**Hand-over after the visit to the kitchen-appliance buyer**

The buyer sells to tenants and small offices that want purified water and tea but may not touch the plumbing. They need a countertop reverse-osmosis water dispenser. The user fills it from a tank, it keeps purified water in a jug that goes to the table, and it pours hot water into a cup. Volume is 60,000 a year.

**Where it stands**
- Under wall cabinets 450 mm above the worktop. Jug and tank must come out there without moving the station. It may be pulled forward for a filter change.
- At most 250 mm wide, and 450 mm deep from the front to the wall, handle and cord exit included.
- At most 8 kg empty, so that one person can move it.

**Water**
- The jug holds at least 1.4 L when the station stops filling, and fills from empty within 10 minutes.
- The tank takes at least 5 L, and one filling yields at least 3 L of purified water.
- Both lift off full without running out.
- Both are washed by hand, so every opening is at least 80 mm each way.

**Pouring**
- 250 ml heated from 20 to 95 °C in 40 s, the first cup of the morning included.
- A flask 200 mm tall and 80 mm across fits under the outlet. For small cups, the surface they stand on must come within 150 mm of the outlet. It carries a full mug of 0.8 kg either way.

**Filter**
- The customer changes it without tools. Water spilt inside must not reach the electrics.

**Supply and rules**
- 230 V, 50 Hz, CEE 7/7 plug, at most 2,500 W, because the kettle circuit is shared.
- IEC 60335-1 and 60335-2-15; food-contact rules for everything the water touches.

**Price**
- The shelf price is 299 euros, which leaves a factory cost of about 95 euros. The buyer would rather lose a feature than miss this.

**Design reasoning**

**What the brief comes down to**

- Heat: 250 g × 4.19 J/gK × 75 K = 78.6 kJ. In 40 s that is 1,960 W, so the heater must lie between this and the 2,500 W limit.
- Filling: 1.4 L in 10 minutes asks for 0.14 L/min through the membrane.
- Headroom: jug and tank may rise only a little before they move out from under a cabinet.
- Worst load: the pressure in the filter, which tries to push it out of its seat and its cap off the shell.

**1. Tank behind, jug and cup side by side**

The alternative is all three in a row. At the brief's limits that takes 80 mm for the flask and 85 mm each for jug and tank with their walls. This makes 250 mm before there is a single gap.

So the tank stands across the rear, 218 mm wide. The cup bay is at front left and the jug at front right. The jug stands on a pedestal 183 mm high, because the booster pump, 100 mm wide and 106 mm high, lies beneath it. A tower between them holds filter, boards and heater.

**2. Heat only what is poured**

A 1 L boiler needs 4,190 × 75 / 2,200 = 143 s from cold, or must stay hot all night. A 2,200 W flow heater brings 7.0 g/s up by 75 K, which is 250 ml in 36 s. A dosing pump feeds it from the jug, and a flow meter measures the volume. The spout has a chamber where steam parts from the water and leaves by its own vent.

**3. Vessels that open from below**

A stiff dip tube from above would have to be drawn out of the jug first. Its top, at 404 mm or more, would rise by the jug's inside depth of 204 mm to past 600 mm, under a cabinet at 450 mm. A valve in the floor needs only 14 mm of lift, to clear a plinth 13.5 mm high.

- A spring of about 0.18 N/mm holds a silicone washer on the floor, with 0.9 N shut and 1.5 N open.
- On docking, a fixed pin lifts the stem 3 mm while an 18 mm spigot enters a soft lip seal.
- On lifting, the valve shuts at 3 mm. The spigot's tip leaves the lip only at about 5 mm.
- The empty jug weighs about 3 N, so it stays down against its spring.

The jug fills and empties through one valve, and the tank has one for feed and one for return. All three use the same stem, washer, spring and socket. That is 180,000 sets a year from one group of tools, which serves the cost target.

**4. How much of the tank to use**

The tank holds about 5.2 L to its notch. Concentrate returns to it, behind an 80 mm baffle that keeps it from flowing straight to the intake. A level sensor stops the booster with 2 L left. This gives 3.2 L of pure water and leaves the rest at about 2.6 times the tap's salts.

**5. A filter that locks against its own pressure**

The cartridge stands upright and goes in from above. Three O-rings on a stepped nose part feed, concentrate and pure water. Each 2 mm cord sits in a 1.6 mm gap, a squeeze of 20%.

At the pump's bypass pressure of 8.3 bar, the 46.6 mm bore gives π × 23.3² × 0.83 = 1,400 N upward. Two lugs under ledges carry it.

- A turn of 90° locks the cartridge. Ramps with 5.5 mm of rise draw the rings in.
- On unlocking, the lugs climb two posts 4.5 mm high, which draw the rings out.
- The bail on top stands in the cover's way until the ramps have drawn the cartridge down.

The seat and its well are welded into one closed cup that reaches the top deck, so a spill into it stays there. Self-closing valves in the cartridge would drip less, but cost parts in every refill. The cost target decides against them.

**6. Mains apart from water**

The mains board has its own cover, and mains wires have their own hole through the chassis. The chassis is PBT-GF30 V0, since it carries the heater and the mains board. Base, housing and mains cover are ABS V0. Hall switches report jug, tank and cartridge.

**7. One tray, two heights**

The tray stands on the table, with its grille 225 mm below the spout. For small cups its lip hangs in a slot of the cup wall, 93 mm higher, which leaves 132 mm.

**Making it at 60,000 a year**

- Injection moulding for nearly all the plastic pieces. Tall faces lean 0.5° so that they leave the tool.
- SAN for jug and tank, because it is stiff, and clear in the jug; open tops let one core form the inside.
- PP for sockets and spout; PP-GF30 for the pieces under filter pressure; acetal for the stems, which slide.
- Smoked PC for the head, so that display and lamps shine through an unbroken face.
- Silicone washers and lip seals are pressed. Springs are coiled from stainless wire.
- The stainless grille is stamped 1 mm thick, with 3 mm slots.
- Bought: pumps, solenoid valves, meter, heater, membrane element, sensors, display, push-fit fittings, cord. Stock ¼ in fittings save tooling.
- Only three sizes of thread-forming screw are needed.

**Order of assembly**

1. Stick the feet on the base. Screw on the filter cup with its fittings, the booster and the inlet valve. Lay the tank's sockets in their cradles.
2. Fit boards and sensors to the chassis and screw it to the base. Add meter, dosing pump and heater.
3. Clamp the cord, close the mains cover, connect the tubes, and add the bracket with the jug's socket.
4. Lower the housing. Its ribs guide chassis, well and sockets; screws then draw the sockets up under the decks.
5. Clip the hot hose to heater and spout in the open, then lower the head over it.
6. Lock in the cartridge; add cover, tank, jug, tray and grille.

**Check against the brief**

- Height 450 mm: met for the jug, 409.5 mm over the jug's lid and 424 mm with the jug lifted clear; to be tested for the tank. The tank leaves sideways, so one side must be free. Its lid comes off first, and the hand at its bar then has 450 - 372 - 14 = 64 mm under the cabinet, while a man's wrist is about 40 mm thick. A tank 30 mm taller, level with the housing, would hold 0.5 L more but leave the hand only 34 mm.
- Width 250 mm: met, 224 mm.
- Depth 450 mm: met, 393 mm from handle to the tip of the cord guard, which leaves 57 mm for the cord to turn.
- Mass 8 kg: met by estimate, 7.0 kg.
- Jug 1.4 L: met, about 1.58 L at the upper sensor. Filling takes 1.58 / 0.2 = 8 minutes at the element's rated flow; to be tested with cold and salty water. If that cuts the flow by over a fifth, a larger element is needed.
- Tank 5 L: met, 5.2 L. Yield 3 L: 3.2 L as drawn from the notch, but only just 3.0 L from the 5 L mark asked for below; the height at which its level sensor switches is to be tested. If that is at all too high, the sensor must move down.
- Lifting off full: the valves shut in time by their sizes; drops left in the spigot are to be tested, as is slopping from the open tank, which needs a 5 L mark about 10 mm below its notch.
- Openings 80 mm: met, 89 mm at the narrowest, beside the tank's carrying bar.
- Hot cup in 40 s: 36 s of heating. From cold, the heater's steel takes up to 220 × 0.5 × 75 = 8 kJ, or 4 s more, so nothing is left for hose and spout. A stronger heater within 2,500 W must be worked out, then tested.
- Flask 200 × 80 mm: met, 225 mm high and 88 mm across. Small cups within 150 mm: met, 132 mm.
- Mug of 0.8 kg: met on the table, where rim and ribs carry the grille; to be tested with the tray hung. There 8 N × 48 / 7 mm pulls the lip with 55 N, about 4 MPa in its 2 mm tongue.
- Filter change without tools: met by layout; the effort at the bail is to be tested, since it rises if the rings lose their grease. Spills: missed. The closed cup holds what falls into it, but drips on the deck can run through the 0.3 mm gap round its mouth towards the electrics. That gap, the deck's screw holes and its joint with the head must be sealed; to be tested.
- 2,500 W: met, 2,240 W. The plug is CEE 7/7.
- Both IEC standards and food contact: to be tested.
- Factory cost: not costed. Shared valve sets, stock fittings and the plain cartridge serve it. A priced parts list must be set against the 95 euros before release; above that, the buyer must choose a feature to drop.

**Weak spots**

- Each tank filling ends with 2 L to throw away.
- The cartridge drips when it is lifted out, which stays open until the deck is sealed. It has no carbon stage after the membrane, and no probe measures the purified water.
- The gap round the filter element is only 1.7 mm, though its area is 320 mm².
- Lugs, ledges and welds: only the thrust is worked out, 700 N on each lug and 2,900 N on the cap's weld. Stress and creep must follow before release; their fatigue life needs a pressure-cycling test.
- The plugs of pumps and valves are alike, so each harness needs a run with water.

**Still to be drawn: dry deck, filter rings**

Behind the filter's mouth the deck is only 0.1 mm wide, so a flat sealing ring finds no seat there, and the head's two hollow screw posts are open at the top. The deck's seals must be laid out with both in mind.

With every size at its limit, the O-rings' squeeze falls below 10%. A leak could then overflow the cup, so groove depth and tolerances must be worked out afresh to keep 10%, at the cost of a stiffer turn.

The sealed deck and the new ring grooves are not yet in the model that follows. Both hold up its release.

design.py (build123d, millimetres) builds the pieces and their assembly, and ends with product, the parts list, where each made piece names the folder of its shop programs. Its other words: bodies: what moves as one, the first standing still; joins: how the copies of a body hold; joints: a tree, each at 0 in the pose drawn; after: joints that move first; holds_by: the pair that keeps a setting, or hand, or load; flexible: thin and springy; stops: copies that meet at the end of a range; followers: pushed along until they touch; springs: their two ends; cables: drawn only; order: each copy with the way it comes from, and how far; show: about six seconds of the product at work; comes_out: pulls right out; bends: pressed aside as the other moves; in_place: wound, tied or threaded where it sits; carries: the load of its use; yearly: how many are made in a year; spec: the ratings, loads, sizes and flows of such a product; turn: leaves its place by turning; lead: screwed in along its way. Part 1 of 3:

FILE: design.py
"""Countertop reverse-osmosis water station with a flow heater, a lift-off jug and a feed tank."""
from math import radians, tan

from build123d import *


# Case. Plans are given at the housing's lower edge
HEIGHT, HALF, FRONT, BACK = 405, 112, -3, 306
DRAFT = 0.5  # the upright walls lean so far
WALL, THIN, PLAY = 2.8, 2.5, 0.3
FOOT_Z, BOTTOM, LEDGE_Z, PEDESTAL_Z = 6, 9, 58, 183
RIM_Z, DECK_Z = HEIGHT - THIN, 395
SPLIT_X, CUP_Y, BAY_Y, SEAM_Y = 14, 68, 115.5, 215
PEDESTAL_R, BAY_R, BACK_R, HEAD_R, LEDGE_R, EDGE_R = 32, 30, 30, 24, 4, 2
CUP_X, JUG_X = (SPLIT_X - HALF) / 2, (SPLIT_X + HALF) / 2
HEAD_Z, HEAD_FRONT, BEZEL_DROP, BEZEL_W = 253, -6, 6, 70
TONGUE_Y, TONGUE_SCREW_Y, LUG_Z, LUG_Y, LUG_X, LUG_W, LUG_T = 92, 83, 264, 54, 43, 24, 3.5  # the head's fixing
WINDOW_W, WINDOW_Z = 70, (306, 386)  # for hose and leads, and for the pliers at the heater's clip
SLOT_W, SLOT_H, SLOT_Z, DOT_Z = 62, 6, 102, 165
SENSOR_D, SENSOR_SINK, SENSOR_Z = 22, 1.2, 222
FULL_SENSOR_Z, TANK_SENSOR_X, TANK_SENSOR_Z = 372, 30, 190  # the booster stops with 2 L of concentrate left in the tank
SENSOR, SWITCH, SENSOR_GAP = (28, 28, 2.5), (20, 12, 3), 0.2  # level sensors and Hall switches
NOTCH_W, NOTCH_H, NOTCH_Y = 30, 4, 168  # for a fingertip or for pouring
POST_D, POST_BORE, CASE_BOSS = 15, 11, 20  # hollow screw posts
CASE_POSTS = [(JUG_X, 12, PEDESTAL_Z - THIN), (-35, 285, LEDGE_Z), (35, 285, LEDGE_Z)]  # the front one carries the dock bracket
LIP_H, RIB_T, RIB_H, CROSS_RIBS, LONG_RIB, VENTS_Y, VENT_PITCH = 5, 2, 4, (104, 140, 230), (60, 290), 184, (8, 34)  # on the base
SPRUE, SPRUE_D = (30, 150), 5.5
FEET = [(-92, 88), (JUG_X, 44), (-86, 280), (86, 280), (-80, 186), (86, 160)]

# Drip tray and grille
TRAY_W, TRAY_FRONT, TRAY_H, TRAY_R, TRAY_WALL, TRAY_RIM = 122, -18, 11.5, 22, 2.4, 1.4
GRILLE_T, GRILLE_Z, SLIT_W, SLIT_L, SLIT_PITCH, SLIT_GAP, SLIT_Y = 1, 10.3, 3, 104, 11.5, 30, 26.5
PEEP_W, PEEP_L = 14, 40
HOOK_W, HOOK_LIP, HOOK_Y, HOOK_T, HOOK_DROP, HEEL_X, HEEL_W = 58, 48, CUP_Y + 4.2, 2, 3, 38, 10  # slides onto the base, or hangs in the upper slot

# Jug and tank. Plans are given at the rim, about the vessel's middle
JUG_W, JUG_L, JUG_H, JUG_R, JUG_Y, JUG_LID = 96, 119, 221, 33, 57.5, 5.5
TANK_W, TANK_L, TANK_H, TANK_Y, TANK_LID = 218, 94, 314, 260.8, 3  # its height leaves a hand 64 under the cabinet
SKIRT, PLINTH = 14.5, 13.5
LEAD_IN, PLINTH_R, BAFFLE_H = 4, 12, 80  # chamfers that guide a vessel home; the wall between the tank's valves
LID_SKIRT, BAR_W, BAR_H, KEY_W = 10, 24, 14, 16  # the tank's carrying bar and the key that locates the handle
LID_PLAY, BUMPER_Z, BUMPER_D, BUMPER_T, BUMPER_STEM, BUMPER_WALL, BUMPER_SINK = 0.35, -5.5, 6, 1.25, 3, 1.2, 0.6  # keep the jug's lid on
BUMPER_Y, BEAD_Z, BEAD_H = 20, -2, 0.25  # the bumpers snap under a bead
MAGNET_D, MAGNET_T, MAGNET_XY = 4, 2, ((0, 25), (-35, -16))  # 17 mT at the switch under a docked vessel, 7 mT when it is 2.2 up
MAGNET_SEAT, STAKE_D, STAKE_T = 4.2, 3, 0.5  # in the cartridge's lugs a rim is hot-staked over the magnet
HANDLE_W, HANDLE_OUT, HANDLE_H, HANDLE_R, GRIP_T, GRIP_R, ARM_T, STRAP_LIP = 30, 45, 153, 20, 12, 8, 20, 1.4

# Vessel valves: z = 0 under the vessel's floor
SPIGOT_D, SPIGOT_BORE, SPIGOT_L, LIFT = 18, 13.6, 13.5, 3  # the spigot ends inside the skirt, so that a vessel stands on the table
STEM_D, NECK_D, STEM_FOOT, FOOT_T, SEAL_D, SEAL_T = 4, 2.6, 7.6, 1.5, 17, 3.5
SPRING_D, SPRING_WIRE, SPRING_FREE = 7.4, 0.45, 17
DOCK_DEPTH, DOCK_PIN, DOCK_EAR, DOCK_EAR_W, DOCK_EAR_Z, DOCK_PORT, DOCK_SINK = 15, 8.5, 20.5, 10, 8.5, 8, 2
DOCK_R, GLAND_R, GLAND_H, GLAND_SQUEEZE, SEAL_LIP_Z, SEAL_LIP_T, SEAL_LIP_PRESS = 15, 13, 2.5, 0.5, -4.4, 0.6, 0.8
DOCK_Z = PLINTH - WALL - SKIRT
STEM_Z = DOCK_Z - DOCK_DEPTH + DOCK_PIN
SEAL_Z = THIN + LIFT
DOCK_X, DOCK_Y = 73, 277
JUG_VALVE, FEED_VALVE, RETURN_VALVE = (JUG_X, 32), (DOCK_X, DOCK_Y), (-DOCK_X, DOCK_Y)
BRACKET_W, BRACKET_RIB, BRACKET_SCREW_X, BRACKET_SCREW_Z = 42, 8, 13, 163

# Filter: z = 0 at the cartridge's tip; radius and length of the nose's steps for pure water, concentrate and feed
FILTER = (-60, 168.5, 55)
NOSE_R, STEP, NOSE_PLAY, NOSE_CORD, GROOVE = (5.5, 15, 23), 12, 0.3, 2, 1.3
FLOORS = [k * STEP - 3 for k in range(4)]
SHOULDER = FLOORS[3]
SHELL_R, SHELL_WALL, NECK_Z, BODY_Z, SHELL_H = 34.2, 3, 47.5, 56.5, 306
BAYONET_R, BAYONET_W, BAYONET_H, RAMP, DWELL, UNLOCK = 27.5, 32, 8, 5.5, 48, 90  # past the dwell it rises; the rings leave their bores at a lift of 4.2
LEDGE_ARC, LEDGE_T, END_PLAY, DETENT_H, DETENT_AT, EJECTOR_H, EJECTOR_AT = 92, 4.5, 0.5, 0.4, 132.5, 4.5, -5
WELL_R, WELL_WALL, SOCKET_WALL, THROAT_R, THROAT_WALL, WELL_BOSS_R, WELL_BOSS_Z = 35, 2.2, 3, 28, 3.6, 31.5, 17.5
GUSSET_T, GUSSETS = 2.2, 18  # they lead the pressure's thrust, 1,400 N at most, from the ledges into the socket
PORTS = ((3.5, 0), (RETURN_VALVE[0] - FILTER[0], 0), (9.5, 17.5))
CAP_SPIGOT, CAP_CROWN, BAIL_W, BAIL_H, BAIL_R, BAIL_SECTION = 5, 16, 60, 38, 12, (14, 4.4)
CORE_Z, COLLAR_Z, ELEMENT_PLAY = 66, 59, 1.2
ELEMENT_R, ELEMENT_Z, ELEMENT_RING_Z = 29.5, (52, 60, SHELL_H - CAP_SPIGOT - ELEMENT_PLAY), (CORE_Z - 4, COLLAR_Z - 4)

# Water lines: 1/4 in tube in push-fit ports, 15.5 across and 16 deep, with 10 between mouths; 6 x 9 hose on the hot side
TUBE_D, TUBE_BORE, BORE, FITTING_D, GRAB, LEG, BEND_R, PORT_Z = 6.35, 3.2, 4, 15.5, 16, 21, 14, 24
HOSE_D, HOSE_BORE, BARB_D, BARB_BEAD, BARB_NOSE, BARB_L = 9, 6, 6.4, 7.4, 5, 14
SUCTION_X, SUCTION_Y, CROSSING_Z, HOSE_TOP = -12, 221, 159, 378
SPOUT_Y, SPOUT_TIP, SPOUT_Z, SPOUT_R, SPOUT_H, SPOUT_EAR, VENT_Y = 24, 236, 258, 17, 30, 23, 10.5
OUTLET_D, VENT_D, VENT_BORE, JET_Y = 9, 6.4, 3.1, -8.5  # the jet strikes the dish beside the outlet

# Chassis and bought units
CHASSIS_Y, CHASSIS_HALF, CHASSIS_Z, STAND, ARCH = 126, 104, 17, 8, (4, 110)
FLANGE_X, FLANGE_W, FLANGE_SCREWS_X, FLANGE_SCREW_Y, SPINE_X, GUIDE_X = (-100, -15), 14, (-90, -25), 117, -18, (5, 85)
LINE_Y, UNIT_RISE, VALVE_RISE, INLET, FLUSH_Y = 104, 14, 7, (30, 250), 226.8
BOOSTER_X, BOOSTER_Y, BOOSTER_L, BOOSTER_Z, BOOSTER_PORT = 57, 26, 177, 70, 22
BOOSTER_FEET, BOOSTER_FEET_Y, BOOSTER_PAD, BOOSTER_W, BOOSTER_H = (82.5, 57), 93, 10, 100, 106
VALVE_L, METER_L, DOSER_L, HEATER_L, EARTH_STUD = 54, 54, 54, 160, (-50, 0, 22)
TEE_X, TEE_Z, METER_X, DOSER_X, DOSER_Z, HEATER_Z = 6, 62, -52, -93, 116, 270
LEAD_X, LEAD_Z = -8.5, (92, 146, 300)  # the middle hole is for mains only, and lies under the mains cover
SHIELD_X, SHIELD_Z, SHIELD_H, SHIELD_WALL, SHIELD_EARS = (-16.7, 100.7), (125, 273), 43.5, 2, ((5, 279), (5, 119), (92, 119))
CORD_X, CORD_Y, CORD_Z, CORD_D, CLAMP_T, CLAMP_PITCH = 0, 292, 15, 7.5, 3, 16
GUARD_D, GUARD_L, GUARD_COLLAR = 11, 40, 16
BOARD_T, MAINS_BOARD, CONTROL_BOARD, TOUCH_BOARD, BOARD_EDGE = 1.6, (100, 136), (96, 84), (76, 116), 4.5
BOARD_X, MAINS_Z, CONTROL_Z, TOUCH_Z = 48, 200, 330, 325

# Connectors: pin 1 on its board, number of pins, pitch (2.5 is JST XH, 2 is JST PH). Like plugs on a board have like pins
MAINS_PLUGS = {"cord": (-17, -54, 2, 7.5), "heater": (1, -54, 3, 7.5), "link": (35, -14, 4, 2.5)}
CONTROL_PLUGS = {"booster": (-32, -35, 2, 2.5), "inlet": (-18, -35, 2, 2.5), "flush": (-4, -35, 2, 2.5), "doser": (10, -35, 2, 2.5), "link": (24, -35, 4, 2.5),
                 "panel": (-6, 35, 4, 2), "thermistors": (10, 35, 3, 2), "meter": (24, 35, 3, 2.5),
                 "jug high": (36, 20, 3, 2.5), "jug low": (36, 8, 3, 2.5), "tank low": (36, -4, 3, 2.5),
                 "jug": (-22, 35, 3, 2.5), "tank": (36, -16, 3, 2.5), "cartridge": (-41, -8, 3, 2.5)}
TOUCH_PLUGS = {"panel": (-31, 50, 4, 2), "display": (25, 50, 4, 2)}
FUSE_PEG = (-17, -31)
KEYS = [(x, z) for x in (-31, 31) for z in (27, -40)] + [(-12, -24), (12, -24), (0, -40)]  # behind the panel's signs
LAMPS, WARNINGS = [(x, z) for x in (-31, 31) for z in (10, -7, -24)] + [(0, -51)], [(-9, -10), (9, -10)]  # red: change the water, change the filter
LAMP_D, DISPLAY, DISPLAY_Z = 2.1, (38, 28, 6), 12

# Screws for plastics: thread, length, head, head's height, pilot hole, boss
SMALL, LARGE, LONG = (2.9, 9.5, 5.5, 2.4, 2.3, 6.2), (3.5, 13, 6.6, 2.9, 2.8, 7.4), (3.5, 19, 6.6, 2.9, 2.8, 7.4)
CUT = Mode.SUBTRACT
UP, DOWN, FORWARD, REARWARD, RIGHT, LEFT = (0, 0, 1), (0, 0, -1), (0, -1, 0), (0, 1, 0), (1, 0, 0), (-1, 0, 0)


def lean(height, draft=DRAFT):
    return abs(height) * tan(radians(draft))


def place(at, z=UP, x=RIGHT):
    return Location(Plane(at, x_dir=x, z_dir=z))


def rect(x0, x1, y0, y1, r=0, rear=None):
    """A plan: corners (x, y, radius), anticlockwise."""
    rear = r if rear is None else rear
    return [(x0, y0, r), (x1, y0, r), (x1, y1, rear), (x0, y1, rear)]


def centred(w, l, r=0, rear=None, x=0, y=0):
    return rect(x - w / 2, x + w / 2, y - l / 2, y + l / 2, r, rear)


def inset(plan, by, height=0):
    """A plan moved inward by a wall's thickness, and by the draft over a height."""
    corners, far = [], by + lean(height)
    for before, (x, y, r), after in zip(plan[-1:] + plan, plan, plan[1:] + plan[:1]):
        u, v = Vector(x - before[0], y - before[1]).normalized(), Vector(after[0] - x, after[1] - y).normalized()
        corners.append((x - far * (u.Y + v.Y), y + far * (u.X + v.X), r and max(r - by * u.cross(v).Z, 0.5)))
    return corners


def pad(plan, z0, z1, mode=Mode.ADD, draft=DRAFT, at=Location(), blend=0, bevel=0):
    """Feature: a plan extruded from z0 to z1, narrowing by the draft; blend rounds the edge at z1, bevel chamfers it."""
    far = inset(plan, lean(z1 - z0, draft))
    body = Solid.make_loft([Wire.make_polygon([(x, y, z) for x, y, _ in p]) for p, z in ((plan, z0), (far, z1))], ruled=True)
    for radius in sorted({r for *_, r in plan if r}):
        middles = [Vector(a[0] + b[0], a[1] + b[1], z0 + z1) / 2 for a, b in zip(plan, far) if a[2] == radius]
        body = body.fillet(radius, [min(body.edges(), key=lambda e: (e.center() - m).length) for m in middles])
    rim = body.faces().sort_by(Axis.Z)[-1 if z1 > z0 else 0].edges()
    if blend or bevel:
        body = body.fillet(blend, rim) if blend else body.chamfer(bevel, None, rim)
    add(at * body, mode=mode)


def turned(profile, places=(Location(),), mode=Mode.ADD, arc=360):
    """Feature: a profile (r, z) revolved about the z axis of each place."""
    solid = Solid.revolve(Face(Wire.make_polygon([(r, 0, z) for r, z in profile])), arc, Axis.Z)
    add([p * solid for p in places], mode=mode)


def pin(d, z0, z1, places=(Location(),), mode=Mode.ADD, draft=0):
    """Feature: a round pin or hole, d across at z0."""
    turned([(0, z0), (d / 2, z0), (d / 2 - lean(z1 - z0, draft), z1), (0, z1)], places, mode)


def bosses(seats, under, height, screw=SMALL):
    """Feature: a boss with its pilot hole below each screw seat; under is what the screw clamps."""
    pin(screw[5], -under, -under - height, seats, draft=-DRAFT)
    pin(screw[4], -under, -max(screw[1] + 0.8, under + height - 1), seats, CUT, DRAFT)


def posts(seats, length):
    """Feature: a hollow post, at whose tip the screw sits."""
    pin(POST_D, -THIN, length, seats, draft=-1)
    pin(POST_BORE, 0, length, seats, CUT, -1)
    pin(LARGE[0] + 0.4, 0, -THIN, seats, CUT)


def stand(at, size, height):
    """Feature: a hollow stand behind a sensor."""
    plan = centred(size[0] + 2, size[1] + 2, 3)
    pad(plan, 0, -height - 1, draft=-1, at=at)
    pad(inset(plan, RIB_T), -THIN, -height - 3, CUT, -1, at)


def guides(at, r, angles):
    """Feature: ribs under a deck, whose sloping edges centre what stands below as the housing is lowered."""
    root, tip = rect(r, r + LEAD_IN + 1.2, -1, 1), rect(r + LEAD_IN, r + LEAD_IN + 1, -0.8, 0.8)
    rib = Solid.make_loft([Wire.make_polygon([(x, y, z) for x, y, _ in plan]) for plan, z in ((root, 0), (tip, -2 * LEAD_IN))], ruled=True)
    add([at * Rot(0, 0, angle) * rib for angle in angles])


def cradle(dock, floor):
    """Feature: a split sleeve, in whose notches a dock's ears lie while its screws are driven."""
    r, top, foot = DOCK_R + PLAY, -DOCK_EAR_Z, floor - dock.position.Z
    turned([(r, top), (r + 1.7, top), (r + 1.7 + lean(foot - top, 1), foot), (r - lean(foot - top, 1), foot)], [dock])
    pad(centred(FITTING_D + 1.5, 2 * r + 6), foot, top, CUT, -DRAFT, dock)
    pad(centred(2 * r + 6, DOCK_EAR_W + PLAY), top - THIN, top, CUT, -5, dock)


def barb(at):
    """Feature: a hose barb, behind whose bead the clip sits."""
    bead = BARB_L - BARB_NOSE
    turned([(0, 0), (BARB_D / 2, 0), (BARB_D / 2, bead), (BARB_BEAD / 2, bead + 0.1), (BARB_BEAD / 2, bead + 0.6), (HOSE_BORE / 2 - 0.2, BARB_L), (0, BARB_L)], [at])


def corners_of(board):
    return [Pos(p.position + (0, 0, BOARD_T)) for p in GridLocations(board[0] - 2 * BOARD_EDGE, board[1] - 2 * BOARD_EDGE, 2, 2).local_locations]


FOOTPRINT = [(-HALF, CUP_Y, EDGE_R), (SPLIT_X, CUP_Y, 0), (SPLIT_X, FRONT, PEDESTAL_R), (HALF, FRONT, PEDESTAL_R), (HALF, BACK, BACK_R), (-HALF, BACK, BACK_R)]
TOWER = [(-HALF, CUP_Y, EDGE_R), (SPLIT_X, CUP_Y, 0), (SPLIT_X, BAY_Y, BAY_R), (HALF, BAY_Y, EDGE_R), (HALF, SEAM_Y, 1), (-HALF, SEAM_Y, 1)]
HEAD = rect(-HALF, SPLIT_X, HEAD_FRONT, SEAM_Y, HEAD_R, 0)
COVER = inset(HEAD[:2] + TOWER[2:], 0, RIM_Z - BOTTOM)
JUG, TANK = centred(JUG_W, JUG_L, JUG_R), centred(TANK_W, TANK_L, EDGE_R, BACK_R)
SHIELD = rect(*SHIELD_X, *SHIELD_Z, 3)
BULGE = centred(BEZEL_W, 48, 16, x=CUP_X, y=SPOUT_Y)
TRAY = rect(-TRAY_W / 2, TRAY_W / 2, TRAY_FRONT, CUP_Y - PLAY, TRAY_R, EDGE_R)

# Places
LEDGE_UNDER = SHOULDER + BAYONET_H + END_PLAY
LEDGE_TOP, WELL_Z, WELL_TOP = LEDGE_UNDER + LEDGE_T, BODY_Z - 4.5, DECK_Z - FILTER[2]
MOUTH_R, RIM_R = WELL_R + lean(WELL_TOP - WELL_Z), SHELL_R + lean(SHELL_H - BODY_Z)
JUG_AT, TANK_AT, FILTER_AT = Pos(JUG_X, JUG_Y, PEDESTAL_Z), Pos(0, TANK_Y, LEDGE_Z), Pos(FILTER)
CUP_WALL = Plane((0, CUP_Y, BOTTOM), x_dir=RIGHT, z_dir=(0, -1, lean(1)))
HANDLE_AT = JUG_AT * Pos(0, -JUG_L / 2, JUG_H) * Rot(DRAFT, 0, 0)
VALVES = [Pos(*JUG_VALVE, PEDESTAL_Z + SKIRT), Pos(*FEED_VALVE, LEDGE_Z + SKIRT), Pos(*RETURN_VALVE, LEDGE_Z + SKIRT)]
DOCKS = [v * Pos(0, 0, DOCK_Z) for v in VALVES]
DOCK_STUB = DOCKS[1].position.Z - (PORT_Z + LEG - GRAB)
DOCK_ELBOWS = [d * Pos(0, DOCK_PORT, GRAB - LEG - DOCK_STUB) * Rot(0, 0, a) for d, a in zip(DOCKS, (90, -90, -90))]
WELL_ELBOWS = [Pos(FILTER[0] + x, FILTER[1] + y, PORT_Z) * Rot(0, 0, a) for (x, y), a in zip(PORTS, (-90, 90, 0))]
BOOSTER_AT = Pos(BOOSTER_X, BOOSTER_Y, 0)
BOOSTER_DROPS = [place((x, FILTER[1] + PORTS[2][1] - BOOSTER_Y, PORT_Z), x=way) for x, way in ((BOOSTER_PORT, REARWARD), (-BOOSTER_PORT, LEFT))]
INLET_AT = place((*INLET, PORT_Z), x=LEFT)
FLUSH_AT = place((RETURN_VALVE[0], FLUSH_Y, PORT_Z), x=REARWARD)
TEE_AT = place((TEE_X, LINE_Y, TEE_Z), x=LEFT)
METER_AT = place((METER_X, LINE_Y, TEE_Z), FORWARD, LEFT)
DOSER_AT = place((DOSER_X, LINE_Y, DOSER_Z), FORWARD, UP)
HEATER_AT = place((CUP_X, LINE_Y, HEATER_Z), FORWARD, UP)
CHECK_AT = place((CUP_X, LINE_Y, CROSSING_Z), x=LEFT)
SPOUT_AT = Pos(CUP_X, SPOUT_Y, SPOUT_Z)
MAINS_AT, CONTROL_AT = (place((BOARD_X, CHASSIS_Y + THIN + STAND, z), REARWARD, LEFT) for z in (MAINS_Z, CONTROL_Z))
TOUCH_AT = Pos(CUP_X, HEAD_FRONT + THIN + lean(TOUCH_Z - BOTTOM), TOUCH_Z) * Rot(-DRAFT, 0, 0) * place((0, 0, 0), REARWARD, LEFT)
DISPLAY_AT, SHIELD_AT = TOUCH_AT * Pos(0, DISPLAY_Z), place((0, CHASSIS_Y + THIN, 0), FORWARD)
SENSOR_OFF = WALL + SENSOR_GAP + SENSOR[2]
SENSORS = [place((JUG_X, BAY_Y + SENSOR_OFF + lean(z + SENSOR[1] / 2 - BOTTOM), z), FORWARD) for z in (SENSOR_Z, FULL_SENSOR_Z)]
SENSORS += [place((TANK_SENSOR_X, SEAM_Y - SENSOR_OFF - lean(TANK_SENSOR_Z + SENSOR[1] / 2 - BOTTOM), TANK_SENSOR_Z), REARWARD)]
MAGNETS = [Pos(*xy, SKIRT) for xy in MAGNET_XY]
LUG_MAGNETS = [Rot(0, 0, a) * place((0, BAYONET_R - MAGNET_T - STAKE_T, SHOULDER + BAYONET_H / 2), REARWARD) for a in (0, 180)]
SWITCHES = [at * Pos(*xy, PLINTH - WALL - SENSOR_GAP - SWITCH[2]) for at, xy in zip((JUG_AT, TANK_AT), MAGNET_XY)]
SWITCHES += [FILTER_AT * place((0, -THROAT_R - THROAT_WALL - SENSOR_GAP - SWITCH[2], SHOULDER + BAYONET_H / 2), REARWARD)]  # 8 to 12 mT when locked; closes in the last 8 degrees

BUMPERS = [place((side * (JUG_W / 2 - THIN - LID_PLAY - BUMPER_SINK), y, BUMPER_Z), (side, 0, 0), UP) for side in (-1, 1) for y in (-BUMPER_Y, BUMPER_Y)]
TIES = [place((x, CHASSIS_Y, z), FORWARD) for x, z in ((-16, 178), (-16, 205), (12, 250), (-10, 340))]
TIES += [place((LEAD_X + 2, CHASSIS_Y + THIN + SHIELD_H, z), REARWARD) for z in (140, 255)]
CLAMP_AT, GUARD_AT = Pos(CORD_X, CORD_Y, CHASSIS_Z), place((CORD_X, BACK, CORD_Z), REARWARD)
PLUG_AT = place((68, 402, 18.5), (1, 6, 0), UP)

# Screw seats: the head bears on z = 0 and the shank points to -z
VALVE_LUGS = [Pos(0, y, THIN - VALVE_RISE) for y in (-17, 17)]
METER_LUGS, DOSER_LUGS, HEATER_LUGS = ([Pos(x, y, THIN - UNIT_RISE) for x, y in lugs] for lugs in ([(0, -19), (0, 19)], [(-20, -50), (20, -50)], [(-50, -23), (50, 23)]))
BOOSTER_LUGS = [Pos(p.position + (0, BOOSTER_FEET_Y, CHASSIS_Z + BOOSTER_PAD)) for p in GridLocations(*BOOSTER_FEET, 2, 2).local_locations]
DOCK_EARS = [Pos(x, 0, WALL - DOCK_SINK) for x in (-DOCK_EAR, DOCK_EAR)]
WELL_BOSSES = [Rot(0, 0, a) * place((WELL_BOSS_R, 0, WELL_BOSS_Z - THIN), DOWN) for a in (0, 180)]
SPOUT_EARS = [Pos(x, 0, THIN) for x in (-SPOUT_EAR, SPOUT_EAR)]
CASE_SEATS = [place((x, y, z + PLINTH - WALL - CASE_BOSS - THIN), DOWN) for x, y, z in CASE_POSTS]
VALVE_SEATS = [unit * lug for unit in (INLET_AT, FLUSH_AT) for lug in VALVE_LUGS]
UNIT_SEATS = [unit * lug for unit, lugs in ((METER_AT, METER_LUGS), (DOSER_AT, DOSER_LUGS), (HEATER_AT, HEATER_LUGS)) for lug in lugs]
BOARD_SEATS = [at * hole for at, board in ((MAINS_AT, MAINS_BOARD), (CONTROL_AT, CONTROL_BOARD)) for hole in corners_of(board)]
SHIELD_SEATS = [place((x, CHASSIS_Y + 2 * THIN, z), REARWARD) for x, z in SHIELD_EARS]
BRACKET_SEATS = [place((JUG_X + x, CHASSIS_Y - STAND - THIN, BRACKET_SCREW_Z), FORWARD) for x in (-BRACKET_SCREW_X, BRACKET_SCREW_X)]
BRACKET_Z = CASE_SEATS[0].position.Z + THIN
CHASSIS_SEATS = [Pos(x, FLANGE_SCREW_Y, CHASSIS_Z + THIN) for x in FLANGE_SCREWS_X]
TIE_SEATS = [Pos(x, CHASSIS_Y, DECK_Z) for x in FLANGE_SCREWS_X]  # through the chassis they hang the base on the deck
CLAMP_HOLES = [Pos(side * CLAMP_PITCH / 2, 0, CLAMP_T) for side in (-1, 1)]
CLAMP_SEATS = [CLAMP_AT * hole for hole in CLAMP_HOLES]
DOCK_SEATS = [dock * ear for dock in DOCKS for ear in DOCK_EARS]
TONGUE_SEATS = [Pos(CUP_X + x, TONGUE_SCREW_Y, DECK_Z + THIN) for x in (-LUG_X, LUG_X)]
POST_SEATS = [Pos(CUP_X + x, LUG_Y, LUG_Z + LUG_T + THIN) for x in (-LUG_X, LUG_X)]


def case_form(skin):
    """The housing's outside, or the surface that lies skin under it."""
    with BuildPart() as form:
        pad(inset(FOOTPRINT, skin), BOTTOM, PEDESTAL_Z - skin)
        pad(rect(-2 * HALF, 2 * HALF, CHASSIS_Y + 20, 2 * BACK), 0, HEIGHT, CUT, 0)
        pad(inset(rect(-HALF, HALF, CHASSIS_Y, BACK, 0, BACK_R), skin), BOTTOM, LEDGE_Z - skin, blend=LEDGE_R - skin)
        pad(inset(TOWER, skin), BOTTOM, DECK_Z - skin if skin else RIM_Z)
        for plan, height, at in ((JUG, JUG_H, JUG_AT), (centred(TANK_W, TANK_L, PLINTH_R, BACK_R), TANK_H, TANK_AT)):
            pad(inset(plan, THIN + PLAY + skin, height), -skin, PLINTH - skin, draft=2, at=at, bevel=LEAD_IN - 0.6 * skin)
    return form.part


def make_housing():
    top, wall_y, hole = inset(TOWER, WALL, RIM_Z - BOTTOM), CUP_Y + 2 * WALL + 2, SPIGOT_D / 2 + PLAY
    with BuildPart() as housing:
        add(case_form(0))
        add(case_form(WALL), mode=CUT)
        pad([(x, 0, 0) for x, *_ in top[:2]] + top[2:], RIM_Z, DECK_Z, CUT, 1)
        pin(2 * (MOUTH_R + WELL_WALL + PLAY), DECK_Z, DECK_Z - WALL, [Pos(FILTER[:2])], CUT)
        guides(Pos(*FILTER[:2], DECK_Z - WALL), MOUTH_R + WELL_WALL + PLAY + 0.1, range(45, 360, 90))
        for x in GUIDE_X:
            guides(Pos(x, CHASSIS_Y + THIN / 2, DECK_Z - WALL), THIN / 2 + PLAY, (90, 270))
        for dock in DOCKS:
            guides(dock, DOCK_R + 0.1, range(45, 360, 90))
        pad(centred(16, NOTCH_W, x=-HALF, y=NOTCH_Y), RIM_Z, RIM_Z - NOTCH_H, CUT, 10)
        pin(SPRUE_D, RIM_Z, DECK_Z, [Pos(SPRUE)], draft=-1)  # the sprue's stump props the cover
        bosses(TONGUE_SEATS, THIN, 8.5 + WALL)
        pin(9, 0, -WALL, DOCK_SEATS, draft=1)  # sunk screws draw the docks up under the deck
        pin(SMALL[2] + 0.7, DOCK_SINK, 0, DOCK_SEATS, CUT, 1)
        pin(SMALL[0] + 0.4, 0, -WALL, DOCK_SEATS, CUT)
        bosses(CASE_SEATS[:1], 2 * THIN, CASE_BOSS, LARGE)
        bosses(CASE_SEATS[1:], THIN, CASE_BOSS, LARGE)
        turned([(0, 0), (hole, 0), (hole, WALL - LEAD_IN / 2), (hole + LEAD_IN / 2, WALL), (0, WALL)], DOCKS, CUT)
        for seat in POST_SEATS:
            pad(rect(-LUG_W / 2, LUG_W / 2, -8, CUP_Y - LUG_Y + lean(LUG_Z) + 1, 7, 0), -THIN - LUG_T, -THIN, at=seat)
        pin(LARGE[0] + 0.4, -THIN, -THIN - LUG_T, POST_SEATS, CUT)
        pin(LARGE[0] + 0.6, 0, -WALL, TIE_SEATS, CUT)
        front = place((CUP_X, 0, 0), FORWARD)
        pad(centred(SLOT_W, SLOT_H, 1.5, y=SLOT_Z + SLOT_H / 2), 1 - CUP_Y, -wall_y, CUT, at=front)
        pad(centred(SLOT_W, 2 * (TRAY_H - BOTTOM), 1, y=BOTTOM), 1 - CUP_Y, -wall_y, CUT, at=front)
        pad(rect(-WINDOW_W / 2, WINDOW_W / 2, *WINDOW_Z, 5), 1 - CUP_Y, -wall_y, CUT, at=front)
        pin(2, -CUP_Y, -wall_y, [front * Pos(0, DOT_Z)], CUT)
        pin(SENSOR_D, 1, -SENSOR_SINK, [place((JUG_X, BAY_Y + lean(SENSOR_Z - BOTTOM), SENSOR_Z), FORWARD)], CUT, 5)
        pad(centred(GUARD_D + PLAY, 2 * GUARD_D + PLAY, GUARD_D / 2, y=GUARD_D / 2), 1, -WALL - 2, CUT, 0, GUARD_AT)
    return housing.part


def make_base():
    lip, rise = inset(FOOTPRINT, WALL + PLAY), CHASSIS_Z - BOTTOM
    with BuildPart() as base:
        pad(lip, BOTTOM, BOTTOM + LIP_H)
        pad(inset(lip, RIB_T), BOTTOM + LIP_H, BOTTOM, CUT)
        for gap in (centred(SLOT_W, 16, x=CUP_X, y=CUP_Y), centred(GUARD_COLLAR + 1, 16, x=CORD_X, y=BACK)):
            pad(gap, BOTTOM + LIP_H, BOTTOM, CUT, 1)
        pad(inset(FOOTPRINT, 1), BOTTOM, FOOT_Z)
        pad(rect(CUP_X - HOOK_LIP / 2 - 1, CUP_X + HOOK_LIP / 2 + 1, CUP_Y, HOOK_Y + HOOK_T + 1), BOTTOM, FOOT_Z, CUT)  # the tray's lip slides into this notch,
        pad(centred(SLOT_W, 6, x=CUP_X, y=CUP_Y), BOTTOM, BOTTOM - 1, CUT, 60)  # and its tongue up this ramp
        for dock in DOCKS[1:]:
            cradle(dock, BOTTOM)
        stand(SWITCHES[1], SWITCH, SWITCHES[1].position.Z - BOTTOM)
        for y in CROSS_RIBS:
            pad(centred(2 * HALF - 12, RIB_T, y=y), FOOT_Z, FOOT_Z - RIB_H)
        pad(rect(BOOSTER_X - RIB_T / 2, BOOSTER_X + RIB_T / 2, *LONG_RIB), FOOT_Z, FOOT_Z - RIB_H)
        for vent in GridLocations(*VENT_PITCH, 4, 2).local_locations:
            pad(centred(3, 24, 1, x=BOOSTER_X, y=VENTS_Y), BOTTOM, FOOT_Z, CUT, at=vent)
        pad(rect(FLANGE_X[0], 0, CHASSIS_Y + PLAY, CHASSIS_Y + THIN - PLAY), BOTTOM, CHASSIS_Z)
        pad(centred(8, RIB_T, x=CORD_X, y=CORD_Y), BOTTOM, CORD_Z - CORD_D / 2)
        for seat in CASE_SEATS + [FILTER_AT * s for s in WELL_BOSSES]:
            posts([seat], seat.position.Z - FOOT_Z)
        bosses(VALVE_SEATS + CHASSIS_SEATS, THIN, rise)
        bosses(CLAMP_SEATS, CLAMP_T, rise)
        bosses([BOOSTER_AT * lug for lug in BOOSTER_LUGS], BOOSTER_PAD, rise, LONG)
    return base.part


def make_chassis():
    top, face = DECK_Z - WALL - PLAY, place((0, CHASSIS_Y, 0), FORWARD)
    with BuildPart() as chassis:
        pad([(-CHASSIS_HALF, CHASSIS_Z, 0), (ARCH[0], CHASSIS_Z, 0), (*ARCH, 10), (CHASSIS_HALF, ARCH[1], 0), (CHASSIS_HALF, top, 5), (-CHASSIS_HALF, top, 5)], 0, -THIN, draft=0, at=face)
        for x, z in ((2 - CHASSIS_HALF, CHASSIS_Z + 6), (SPINE_X, CHASSIS_Z + 6), (CHASSIS_HALF - 2, ARCH[1] + 6)):
            pad(centred(RIB_T, top - 10 - z, x=x, y=(top - 10 + z) / 2), -THIN, -THIN - 7, at=face)
        pad(rect(*FLANGE_X, CHASSIS_Z, CHASSIS_Z + THIN + lean(6)), 0, FLANGE_W, at=face)
        for seat in CHASSIS_SEATS:
            pad(centred(SMALL[0] + 0.4, 4, y=-THIN / 2), 7, -2, CUT, at=seat * Rot(90, 0, 0))
        pad(centred(14, 12, 3, x=FILTER[0] + PORTS[0][0], y=CHASSIS_Z + THIN + 6), 0, -THIN, CUT, 0, face)
        for z in LEAD_Z:
            pad(centred(10, 24, 4, x=LEAD_X, y=z), 0, -THIN, CUT, 0, face)
        for z in (SHIELD_Z[0] + SHIELD_WALL + PLAY + RIB_T / 2, SHIELD_Z[1] - SHIELD_WALL - PLAY - RIB_T / 2):  # splash ribs inside the mains cover's rim
            pad(centred(MAINS_BOARD[0] - 4, RIB_T, x=BOARD_X, y=z), -THIN, -THIN - 4, at=face)
        for sensor in SENSORS[:2]:
            stand(sensor, SENSOR, CHASSIS_Y - sensor.position.Y)
        stand(SWITCHES[2], SWITCH, SWITCHES[2].position.Y - CHASSIS_Y - THIN)
        bosses(SHIELD_SEATS, THIN, STAND + 1)
        bosses(UNIT_SEATS + BRACKET_SEATS, THIN, STAND)
        bosses(BOARD_SEATS, BOARD_T, STAND)
        bosses(TIE_SEATS, WALL, LARGE[1], LARGE)
    return chassis.part


def make_mains_cover():  # keeps leaks and low-voltage leads off the mains board
    with BuildPart() as cover:
        pad(SHIELD, 0, -SHIELD_H, at=SHIELD_AT, blend=2)
        for x, z in SHIELD_EARS:
            pad(centred(10, 14, 3, x=x, y=z), 0, -THIN, at=SHIELD_AT)
        stand(SENSORS[2], SENSOR, SENSORS[2].position.Y - CHASSIS_Y - THIN - SHIELD_H)
        pad(inset(SHIELD, SHIELD_WALL), 0, SHIELD_WALL - SHIELD_H, CUT, at=SHIELD_AT)
        for z, d in zip(SHIELD_Z, (CORD_D, 4)):  # notches for the cord and for the link to the control board
            pad(centred(d + PLAY, 6, x=LEAD_X, y=z), 0, -d, CUT, 1, SHIELD_AT)
        pin(SMALL[0] + 0.4, 0, -THIN, SHIELD_SEATS, CUT)
    return cover.part


def make_bracket():  # carries the jug's dock and switch
    post, top = CASE_SEATS[0], BRACKET_Z + THIN
    plan = rect(JUG_X - BRACKET_W / 2, JUG_X + BRACKET_W / 2, CASE_POSTS[0][1] - 10, CHASSIS_Y - STAND, 16, 1)
    with BuildPart() as bracket:
        pad(plan, BRACKET_Z, top)
        for x in (plan[0][0] + RIB_T / 2, plan[1][0] - RIB_T / 2):
            pad(rect(x - RIB_T / 2, x + RIB_T / 2, plan[0][1] + 16, plan[2][1] - 1), BRACKET_Z, BRACKET_Z - BRACKET_RIB)
        pad(rect(plan[0][0] + 1, plan[1][0] - 1, plan[2][1] - THIN - 0.1, plan[2][1]), BRACKET_Z, BRACKET_SCREW_Z - 5)
        for seat in BRACKET_SEATS:
            pad(centred(SMALL[0] + 0.4, 8, y=-THIN / 2), 7, -2, CUT, at=seat * Rot(90, 0, 0))
        turned([(POST_D / 2 + 0.2, -THIN), (POST_D / 2 + 2.2, -THIN), (POST_D / 2 + 2.1, 1.5), (POST_D / 2 + 1, 1.5)], [post])
        pin(LARGE[0] + 0.4, -THIN, -2 * THIN, [post], CUT)
        cradle(DOCKS[0], top)
        pin(12, BRACKET_Z, top, [Pos(JUG_X, JUG_VALVE[1] + DOCK_PORT)], CUT)
        stand(SWITCHES[0], SWITCH, SWITCHES[0].position.Z - top)
    return bracket.part


def make_head():  # smoked: the display and the lamps shine through its face
    low, top = inset(HEAD, 0, HEAD_Z - BOTTOM), inset(HEAD, THIN, RIM_Z - BOTTOM)
    with BuildPart() as head:
        pad(low, HEAD_Z, RIM_Z)
        pad(inset(low, THIN), HEAD_Z, DECK_Z, CUT)
        pad(top, RIM_Z, DECK_Z + THIN, CUT, 1)
        split(bisect_by=CUP_WALL)
        pad(rect(top[0][0] + 1, top[1][0] - 1, CUP_Y, TONGUE_Y, 0, 4), DECK_Z, DECK_Z + THIN)
        pin(SMALL[0] + 0.4, 0, -THIN, TONGUE_SEATS, CUT)
        posts(POST_SEATS, DECK_Z + THIN - POST_SEATS[0].position.Z)
    return head.part


def make_bezel():
    plate = inset(HEAD, THIN + PLAY, HEAD_Z - BOTTOM)
    with BuildPart() as bezel:
        pad(rect(plate[0][0], plate[1][0], plate[0][1], CUP_Y + 1.5, plate[0][2], 1), HEAD_Z, HEAD_Z + THIN)
        pad(BULGE, HEAD_Z, HEAD_Z - BEZEL_DROP, draft=3, blend=1.5)
        pad(inset(BULGE, THIN), HEAD_Z + THIN, HEAD_Z - BEZEL_DROP + THIN, CUT, 3)
        pin(16.5, 0, -20, [SPOUT_AT], CUT)
        pin(VENT_D + 2 * PLAY, 0, -20, [SPOUT_AT * Pos(0, VENT_Y)], CUT)
        bosses([SPOUT_AT * ear for ear in SPOUT_EARS], THIN, SPOUT_Z - HEAD_Z + BEZEL_DROP - THIN)
        bosses(POST_SEATS, THIN + LUG_T, LUG_Z - HEAD_Z - THIN, LARGE)
    return bezel.part


def make_cover():
    with BuildPart() as cover:
        pad(inset(COVER, WALL + 0.45), RIM_Z, RIM_Z - 3.5)
        pad(inset(COVER, WALL + 1.95), RIM_Z - 3.5, RIM_Z, CUT)
        pad(COVER, RIM_Z, HEIGHT, blend=0.8)
    return cover.part


HEELS = [rect(x - HEEL_W / 2, x + HEEL_W / 2, CUP_Y - TRAY_WALL, HOOK_Y - WALL + 0.1) for x in (-HEEL_X, HEEL_X)]


def make_tray():
    with BuildPart() as tray:
        pad(TRAY, TRAY_H, 0, draft=1, blend=1.5)
        pad(inset(TRAY, TRAY_RIM), TRAY_H, GRILLE_Z, CUT)
        pad(inset(TRAY, TRAY_WALL), GRILLE_Z, 2, CUT, 1)
        for x in (-SLIT_GAP / 2 + 4, SLIT_GAP / 2 - 4):  # ribs under the grille
            pad(centred(1.6, 50, x=x, y=SLIT_Y), 2, GRILLE_Z)
        pad(rect(-HOOK_W / 2, HOOK_W / 2, CUP_Y - 1, HOOK_Y + HOOK_T), BOTTOM, BOTTOM + HOOK_T, draft=0)
        pad(rect(-HOOK_LIP / 2, HOOK_LIP / 2, HOOK_Y, HOOK_Y + HOOK_T), BOTTOM, BOTTOM - HOOK_DROP)
        for heel in HEELS:  # bear on the wall under the upper slot, so that the tray hangs level
            pad(heel, 0, BOTTOM, draft=11.5)
    return tray.part

GRILLE = inset(TRAY, TRAY_RIM + 0.2)
SHORT_SLIT = (SLIT_L - SLIT_GAP) / 2
SLITS = [(0, SLIT_Y + row * SLIT_PITCH, SLIT_L) for row in (-2.5, 2.5)]
SLITS += [(side * (SLIT_GAP + SHORT_SLIT) / 2, SLIT_Y + row * SLIT_PITCH, SHORT_SLIT) for side in (-1, 1) for row in (-1.5, -0.5, 0.5, 1.5)]
PEEP = centred(PEEP_W, PEEP_L, 4, y=SLIT_Y)


def make_grille():
    with BuildPart() as grille:
        pad(GRILLE, 0, GRILLE_T, draft=0)
        pad(PEEP, 0, GRILLE_T, CUT, 0)
        with BuildSketch():
            for x, y, length in SLITS:
                with Locations((x, y)):
                    SlotOverall(length, SLIT_W)
        extrude(amount=GRILLE_T, mode=CUT)
    return grille.part

def vessel(plan, height, valves, magnet, blend=0):
    """Feature: an open vessel on a skirt, with a magnet's seat, and a spigot, a stem guide and three flow holes for each valve."""
    pad(plan, height, 0)
    pad(inset(plan, THIN), height, SKIRT + THIN, CUT, blend=blend)
    pad(inset(plan, THIN - 0.3, height), 0, SKIRT, CUT)
    r = SPIGOT_D / 2
    turned([(SPIGOT_BORE / 2 - 0.15, 0), (r + lean(SPIGOT_L), 0), (r, 2 - SPIGOT_L), (r - 0.8, -SPIGOT_L), (SPIGOT_BORE / 2, -SPIGOT_L)], valves)
    pin(6.3, 0, -4, valves, draft=DRAFT)
    pin(STEM_D + PLAY, -4, THIN, valves, CUT)
    pin(3, 0, THIN, [v * Rot(0, 0, a) * Pos(5.1, 0) for v in valves for a in (90, 210, 330)], CUT)
    pin(MAGNET_D + 3.6, THIN, MAGNET_T + 2, [magnet], draft=5)
    pin(MAGNET_SEAT, 0, MAGNET_T, [magnet], CUT)


def lid(plan, height, gap):
    """Feature: a lid whose skirt plugs into the vessel; the gap is cut out of the skirt."""
    pad(inset(plan, THIN + LID_PLAY), 0, -LID_SKIRT, draft=1)
    pad(inset(plan, THIN + 2.1), -LID_SKIRT, 0, CUT)
    pad(gap, -LID_SKIRT, 0, CUT, 1)
    pad(inset(plan, PLAY), 0, height, draft=1, blend=min(height * 0.7, plan[0][2] * 0.6))
    if height > 2 * THIN:
        pad(inset(plan, THIN + 2.3), 0, height - THIN, CUT)


def make_jug():
    with BuildPart() as jug:
        vessel(JUG, JUG_H, [JUG_AT.inverse() * VALVES[0]], MAGNETS[0], 1)
        pad(centred(NOTCH_W, 12, y=JUG_L / 2), JUG_H, JUG_H - NOTCH_H, CUT, 10)
        pad(centred(KEY_W, 12, y=-JUG_L / 2), JUG_H, JUG_H - THIN, CUT, 0)
        for side in (-1, 1):
            pad(centred(2.6, 2 * BUMPER_Y + 10), -0.05, BEAD_H, draft=65, at=place((side * (JUG_W / 2 - THIN), 0, JUG_H + BEAD_Z), (-side, 0, 0), UP))
    return jug.part


def bumper_seat(at, out=1, mode=CUT):
    """Feature: a bumper's hole and the recess for its head."""
    stem, head = BUMPER_STEM / 2, BUMPER_D / 2 + 0.4
    turned([(0, -BUMPER_WALL - 0.1), (stem, -BUMPER_WALL - 0.1), (stem, 0), (head, 0), (head, out), (0, out)], [at], mode)


def make_jug_lid():
    with BuildPart() as jug_lid:
        lid(JUG, JUG_LID, centred(NOTCH_W - 4, 2 * JUG_L))  # pours either way round
        for at in BUMPERS:
            bumper_seat(at)
    return jug_lid.part


def handle_pad(width, low, high, out, radius, mode=Mode.ADD, blend=0):
    """Feature: a block that stands out from the jug's wall, drafted forward, its front edges rounded."""
    with BuildPart(mode=Mode.PRIVATE) as block:
        pad(rect(-width / 2, width / 2, low, high), 0, out, at=Rot(90, 0, 0))
        fillet(block.edges().group_by(Axis.Y)[0].filter_by(Axis.X), radius)
        if blend:
            fillet([e for side in (0, -1) for e in block.faces().sort_by(Axis.X)[side].edges() if e.center().Y < -1], blend)
    add(block.part, mode=mode)


FINGER_ROOM = (2 * HANDLE_W, 2 * THIN - HANDLE_H + ARM_T, -ARM_T, HANDLE_OUT - GRIP_T, 12)
HANDLE_SIDE = (2 * HANDLE_W, 2 * THIN - HANDLE_H, 0, HANDLE_OUT - THIN, HANDLE_R - THIN)
STRAP_ROOM = (2 * HANDLE_W, 2 * THIN + 1 - HANDLE_H, -1, HANDLE_OUT - THIN - 1, HANDLE_R - THIN - 1)


def make_handle():
    (_, low, _, out, _), half = HANDLE_SIDE, HANDLE_W / 2 - STRAP_LIP - lean(HANDLE_OUT)
    with BuildPart() as web:
        handle_pad(HANDLE_W, low + ARM_T - THIN, THIN - ARM_T, HANDLE_OUT - GRIP_T + THIN, 12 + THIN)
    with BuildPart() as channel:  # cored out under the strap
        pad(rect(THIN - half, half - THIN, -2 * HANDLE_H, HANDLE_H), out, THIN, draft=1, at=Rot(90, 0, 0))
        add(web.part, mode=CUT)
        fillet(channel.edges(Select.NEW).filter_by(Axis.X, reverse=True), GRIP_R - THIN)
    with BuildPart() as handle:
        handle_pad(*HANDLE_SIDE)
        pad(rect(-half, half, -2 * HANDLE_H, HANDLE_H), out, 0, Mode.INTERSECT, 1, Rot(90, 0, 0))
        handle_pad(*FINGER_ROOM, CUT)
        fillet(handle.edges(Select.NEW).filter_by(Axis.X, reverse=True), GRIP_R)
        add(channel.part, mode=CUT)
        pad(rect(0.1 - KEY_W / 2, KEY_W / 2 - 0.1, 0, THIN - 0.2), -THIN, 0, draft=0)
    return handle.part


def make_strap():
    with BuildPart() as strap:
        handle_pad(HANDLE_W, THIN - HANDLE_H, THIN, HANDLE_OUT, HANDLE_R, blend=2.5)
        handle_pad(HANDLE_W - 2 * STRAP_LIP, *HANDLE_SIDE[1:], CUT)
        handle_pad(*STRAP_ROOM, CUT)
    return strap.part


def make_tank():
    with BuildPart() as tank:
        vessel(TANK, TANK_H, [TANK_AT.inverse() * v for v in VALVES[1:]], MAGNETS[1])
        pad(centred(THIN + 0.3, TANK_L - 2 * lean(TANK_H) - THIN), SKIRT + THIN, SKIRT + THIN + BAFFLE_H)
        pad(centred(BAR_W, 2 * TANK_L), TANK_H, TANK_H - THIN, CUT, 0)
        pad(centred(12, NOTCH_W, x=-TANK_W / 2), TANK_H, TANK_H - NOTCH_H, CUT, 10)
    return tank.part


def make_tank_bar():
    channel = centred(BAR_W, TANK_L - 2 * THIN - PLAY, 3)
    with BuildPart() as bar:
        pad(centred(BAR_W, TANK_L - PLAY), 0, -THIN, draft=0)
        pad(channel, -THIN, -BAR_H, draft=1, blend=2.5)
        pad(inset(channel, THIN), 0, THIN - BAR_H, CUT, 1)
    return bar.part


def make_tank_lid():
    with BuildPart() as tank_lid:
        lid(TANK, TANK_LID, centred(BAR_W + 4, 2 * TANK_L))
    return tank_lid.part


def make_stem():
    neck, r = SEAL_Z - STEM_Z, STEM_D / 2
    head = neck + 0.85 * SEAL_T  # squeezes the seal
    with BuildPart() as stem:
        turned([(0, 0), (STEM_FOOT / 2, 0), (STEM_FOOT / 2, FOOT_T), (r, FOOT_T), (r, neck), (NECK_D / 2, neck), (NECK_D / 2, head),
                (r, head), (r, head + 1), (0.9, head + 3), (0, head + 3)])
    return stem.part


def make_seal():  # stretched onto the stem's neck
    bore = NECK_D / 2 - 0.2
    with BuildPart() as seal:
        with BuildSketch(Plane.XZ):
            with BuildLine():
                edge = Polyline((STEM_D / 2, SEAL_T), (bore, SEAL_T), (bore, 0), (SEAL_D / 2, 0), (SEAL_D / 2, 1))
                RadiusArc(edge @ 0, edge @ 1, 12)
            make_face()
        revolve(axis=Axis.Z)
    return seal.part


def make_spring():  # six coils, which press with 0.9 N shut and 1.5 N docked
    with BuildPart() as spring:
        pin(SPRING_D, 0, -STEM_Z - FOOT_T)
        pin(SPRING_D - 2 * SPRING_WIRE, 0, -STEM_Z - FOOT_T, mode=CUT)
    return spring.part


def stub(at, root, tip):
    """Feature: a 1/4 in stem for a push-fit fitting, pointing down; it has its full size at the collet, and is thickened above the mouth."""
    r, collet, mouth = TUBE_D / 2, tip + GRAB - 4, tip + GRAB + 4
    turned([(0, tip), (r - 0.4, tip), (r - 0.1, collet - 10), (r + 0.08, mouth), (0, mouth)], [at])
    if root > mouth:
        pin(8.2, mouth, root, [at], draft=-1)
    pin(BORE - 0.4, tip, root + 3, [at], CUT, -DRAFT)


def make_dock():
    bore, ears, under = GLAND_R - 2, -DOCK_EAR_Z - THIN, -DOCK_DEPTH - THIN
    with BuildPart() as dock:
        turned([(GLAND_R + 0.05, 0), (DOCK_R - 0.15, 0), (DOCK_R, ears), (bore + 2.2, ears), (bore + 2, under), (0, under),
                (0, -DOCK_DEPTH), (bore - 0.15, -DOCK_DEPTH), (bore, -GLAND_H), (GLAND_R, -GLAND_H)])
        for side in (0, 180):
            pad(rect(GLAND_R, DOCK_EAR + 5, -DOCK_EAR_W / 2, DOCK_EAR_W / 2), -DOCK_EAR_Z, ears, draft=0, at=Rot(0, 0, side))
        bosses(DOCK_EARS, WALL, DOCK_EAR_Z - DOCK_SINK)
        pin(3, DOCK_PIN - DOCK_DEPTH, -DOCK_DEPTH, draft=-1)
        stub(Pos(0, DOCK_PORT), under, -DOCK_STUB)
    return dock.part


def make_dock_seal():  # 40 Shore A. The deck clamps its rim; its thin lip drags on the spigot with about 1 N
    top, low, lip, root, out = GLAND_SQUEEZE / 2, -GLAND_H - GLAND_SQUEEZE / 2, SPIGOT_D / 2 - SEAL_LIP_PRESS, GLAND_R - 2, GLAND_R + 0.1
    with BuildPart() as seal:
        turned([(lip, SEAL_LIP_Z), (lip + SEAL_LIP_T, SEAL_LIP_Z), (root - 0.1, -1), (root + 0.3, -1), (root + 0.4, low), (out, low), (out, top),
                (root + 0.1, top), (root - 0.6, -0.5), (lip, SEAL_LIP_Z + 0.4)])
    return seal.part


HALVES = [Rot(0, 0, a) for a in (0, 180)]
THROAT_OUT, WELD_STEP = THROAT_R + THROAT_WALL, [(THROAT_R + 2, SHOULDER), (THROAT_R + 2, SHOULDER + 1.5)]


def make_filter_head():
    w, (a, b, c), f = SOCKET_WALL, (r + NOSE_PLAY for r in NOSE_R), FLOORS
    bores = [point for k, r in enumerate((a, b, c)) for point in ((r - 0.1, f[k]), (r, f[k + 1] - 1.5), (r + 0.6, f[k + 1]))]
    walls = [point for k, r in ((2, c), (1, b), (0, a)) for point in ((r + w + 0.2, f[k + 1] - w), (r + w, f[k] - w))]
    with BuildPart() as head:
        turned([(0, f[0]), *bores, *WELD_STEP, (THROAT_OUT, SHOULDER + 1.5), (THROAT_OUT, SHOULDER - w), *walls, (0, f[0] - w)])
        for around in PolarLocations(0, GUSSETS).local_locations:
            pad(rect(c + 1, THROAT_OUT - 0.1, -GUSSET_T / 2, GUSSET_T / 2), SHOULDER - w, f[2] - w, at=around)
        ejector = [(c + 0.8, SHOULDER), (BAYONET_R - 0.3, SHOULDER), (BAYONET_R - 0.4, SHOULDER + EJECTOR_H), (c + 0.9, SHOULDER + EJECTOR_H)]
        turned(ejector, [half * Rot(0, 0, EJECTOR_AT) for half in HALVES], arc=14)  # on unlocking, the lugs climb these and draw the rings out
        bosses(WELL_BOSSES, THIN, SHOULDER - WELL_BOSS_Z, LARGE)
        for port_at, floor in zip(PORTS, f):
            stub(Pos(port_at), floor - w, PORT_Z + LEG - GRAB - FILTER[2])
    return head.part


def make_well():  # welded onto the filter head, it is a closed cup that holds what a cartridge spills
    inner, tip = NOSE_R[2] + 0.5, BAYONET_W / 2
    with BuildPart() as well:
        turned([(THROAT_R + 0.1, SHOULDER), *WELD_STEP, (THROAT_OUT, SHOULDER + 1.5), (THROAT_OUT + 0.1, LEDGE_TOP - 1), (WELL_R + WELL_WALL, WELL_Z - 2),
                (MOUTH_R + WELL_WALL, WELL_TOP), (MOUTH_R, WELL_TOP), (WELL_R, WELL_Z), (THROAT_R + 0.05, LEDGE_TOP), (THROAT_R, LEDGE_UNDER)])
        turned([(inner, LEDGE_UNDER), (THROAT_R + 1, LEDGE_UNDER), (THROAT_R + 1, LEDGE_TOP), (inner, LEDGE_TOP)], [half * Rot(0, 0, 90 - LEDGE_ARC / 2) for half in HALVES], arc=LEDGE_ARC)
        for half in HALVES:  # end walls for both ways
            pad([(tip, tip, 0), (tip + 8.5, tip, 0), (tip, tip + 8.5, 0)], SHOULDER, LEDGE_TOP, draft=0, at=half)
        pin(2 * inner, SHOULDER, LEDGE_TOP, mode=CUT)
        pin(3.4, SHOULDER, LEDGE_TOP - 2, [half * Pos(tip + 3.2, tip + 3.2) for half in HALVES], CUT, 1)
        detents = [half * Rot(0, 0, DETENT_AT) * Pos(THROAT_R - 1.2, 0, LEDGE_UNDER) for half in HALVES]  # the pressure lifts the lugs behind these
        turned([(0, 0), (1.5, 0), (1, -DETENT_H), (0, -DETENT_H)], detents)
    return well.part


RING_Z = [k * STEP + 4.5 for k in range(3)]
NOSE_HOLES = [Rot(0, 0, a) * Pos(r + 2.3, 0, k * STEP) for k, r in enumerate(NOSE_R[:2], 1) for a in range(0, 360, 90)]
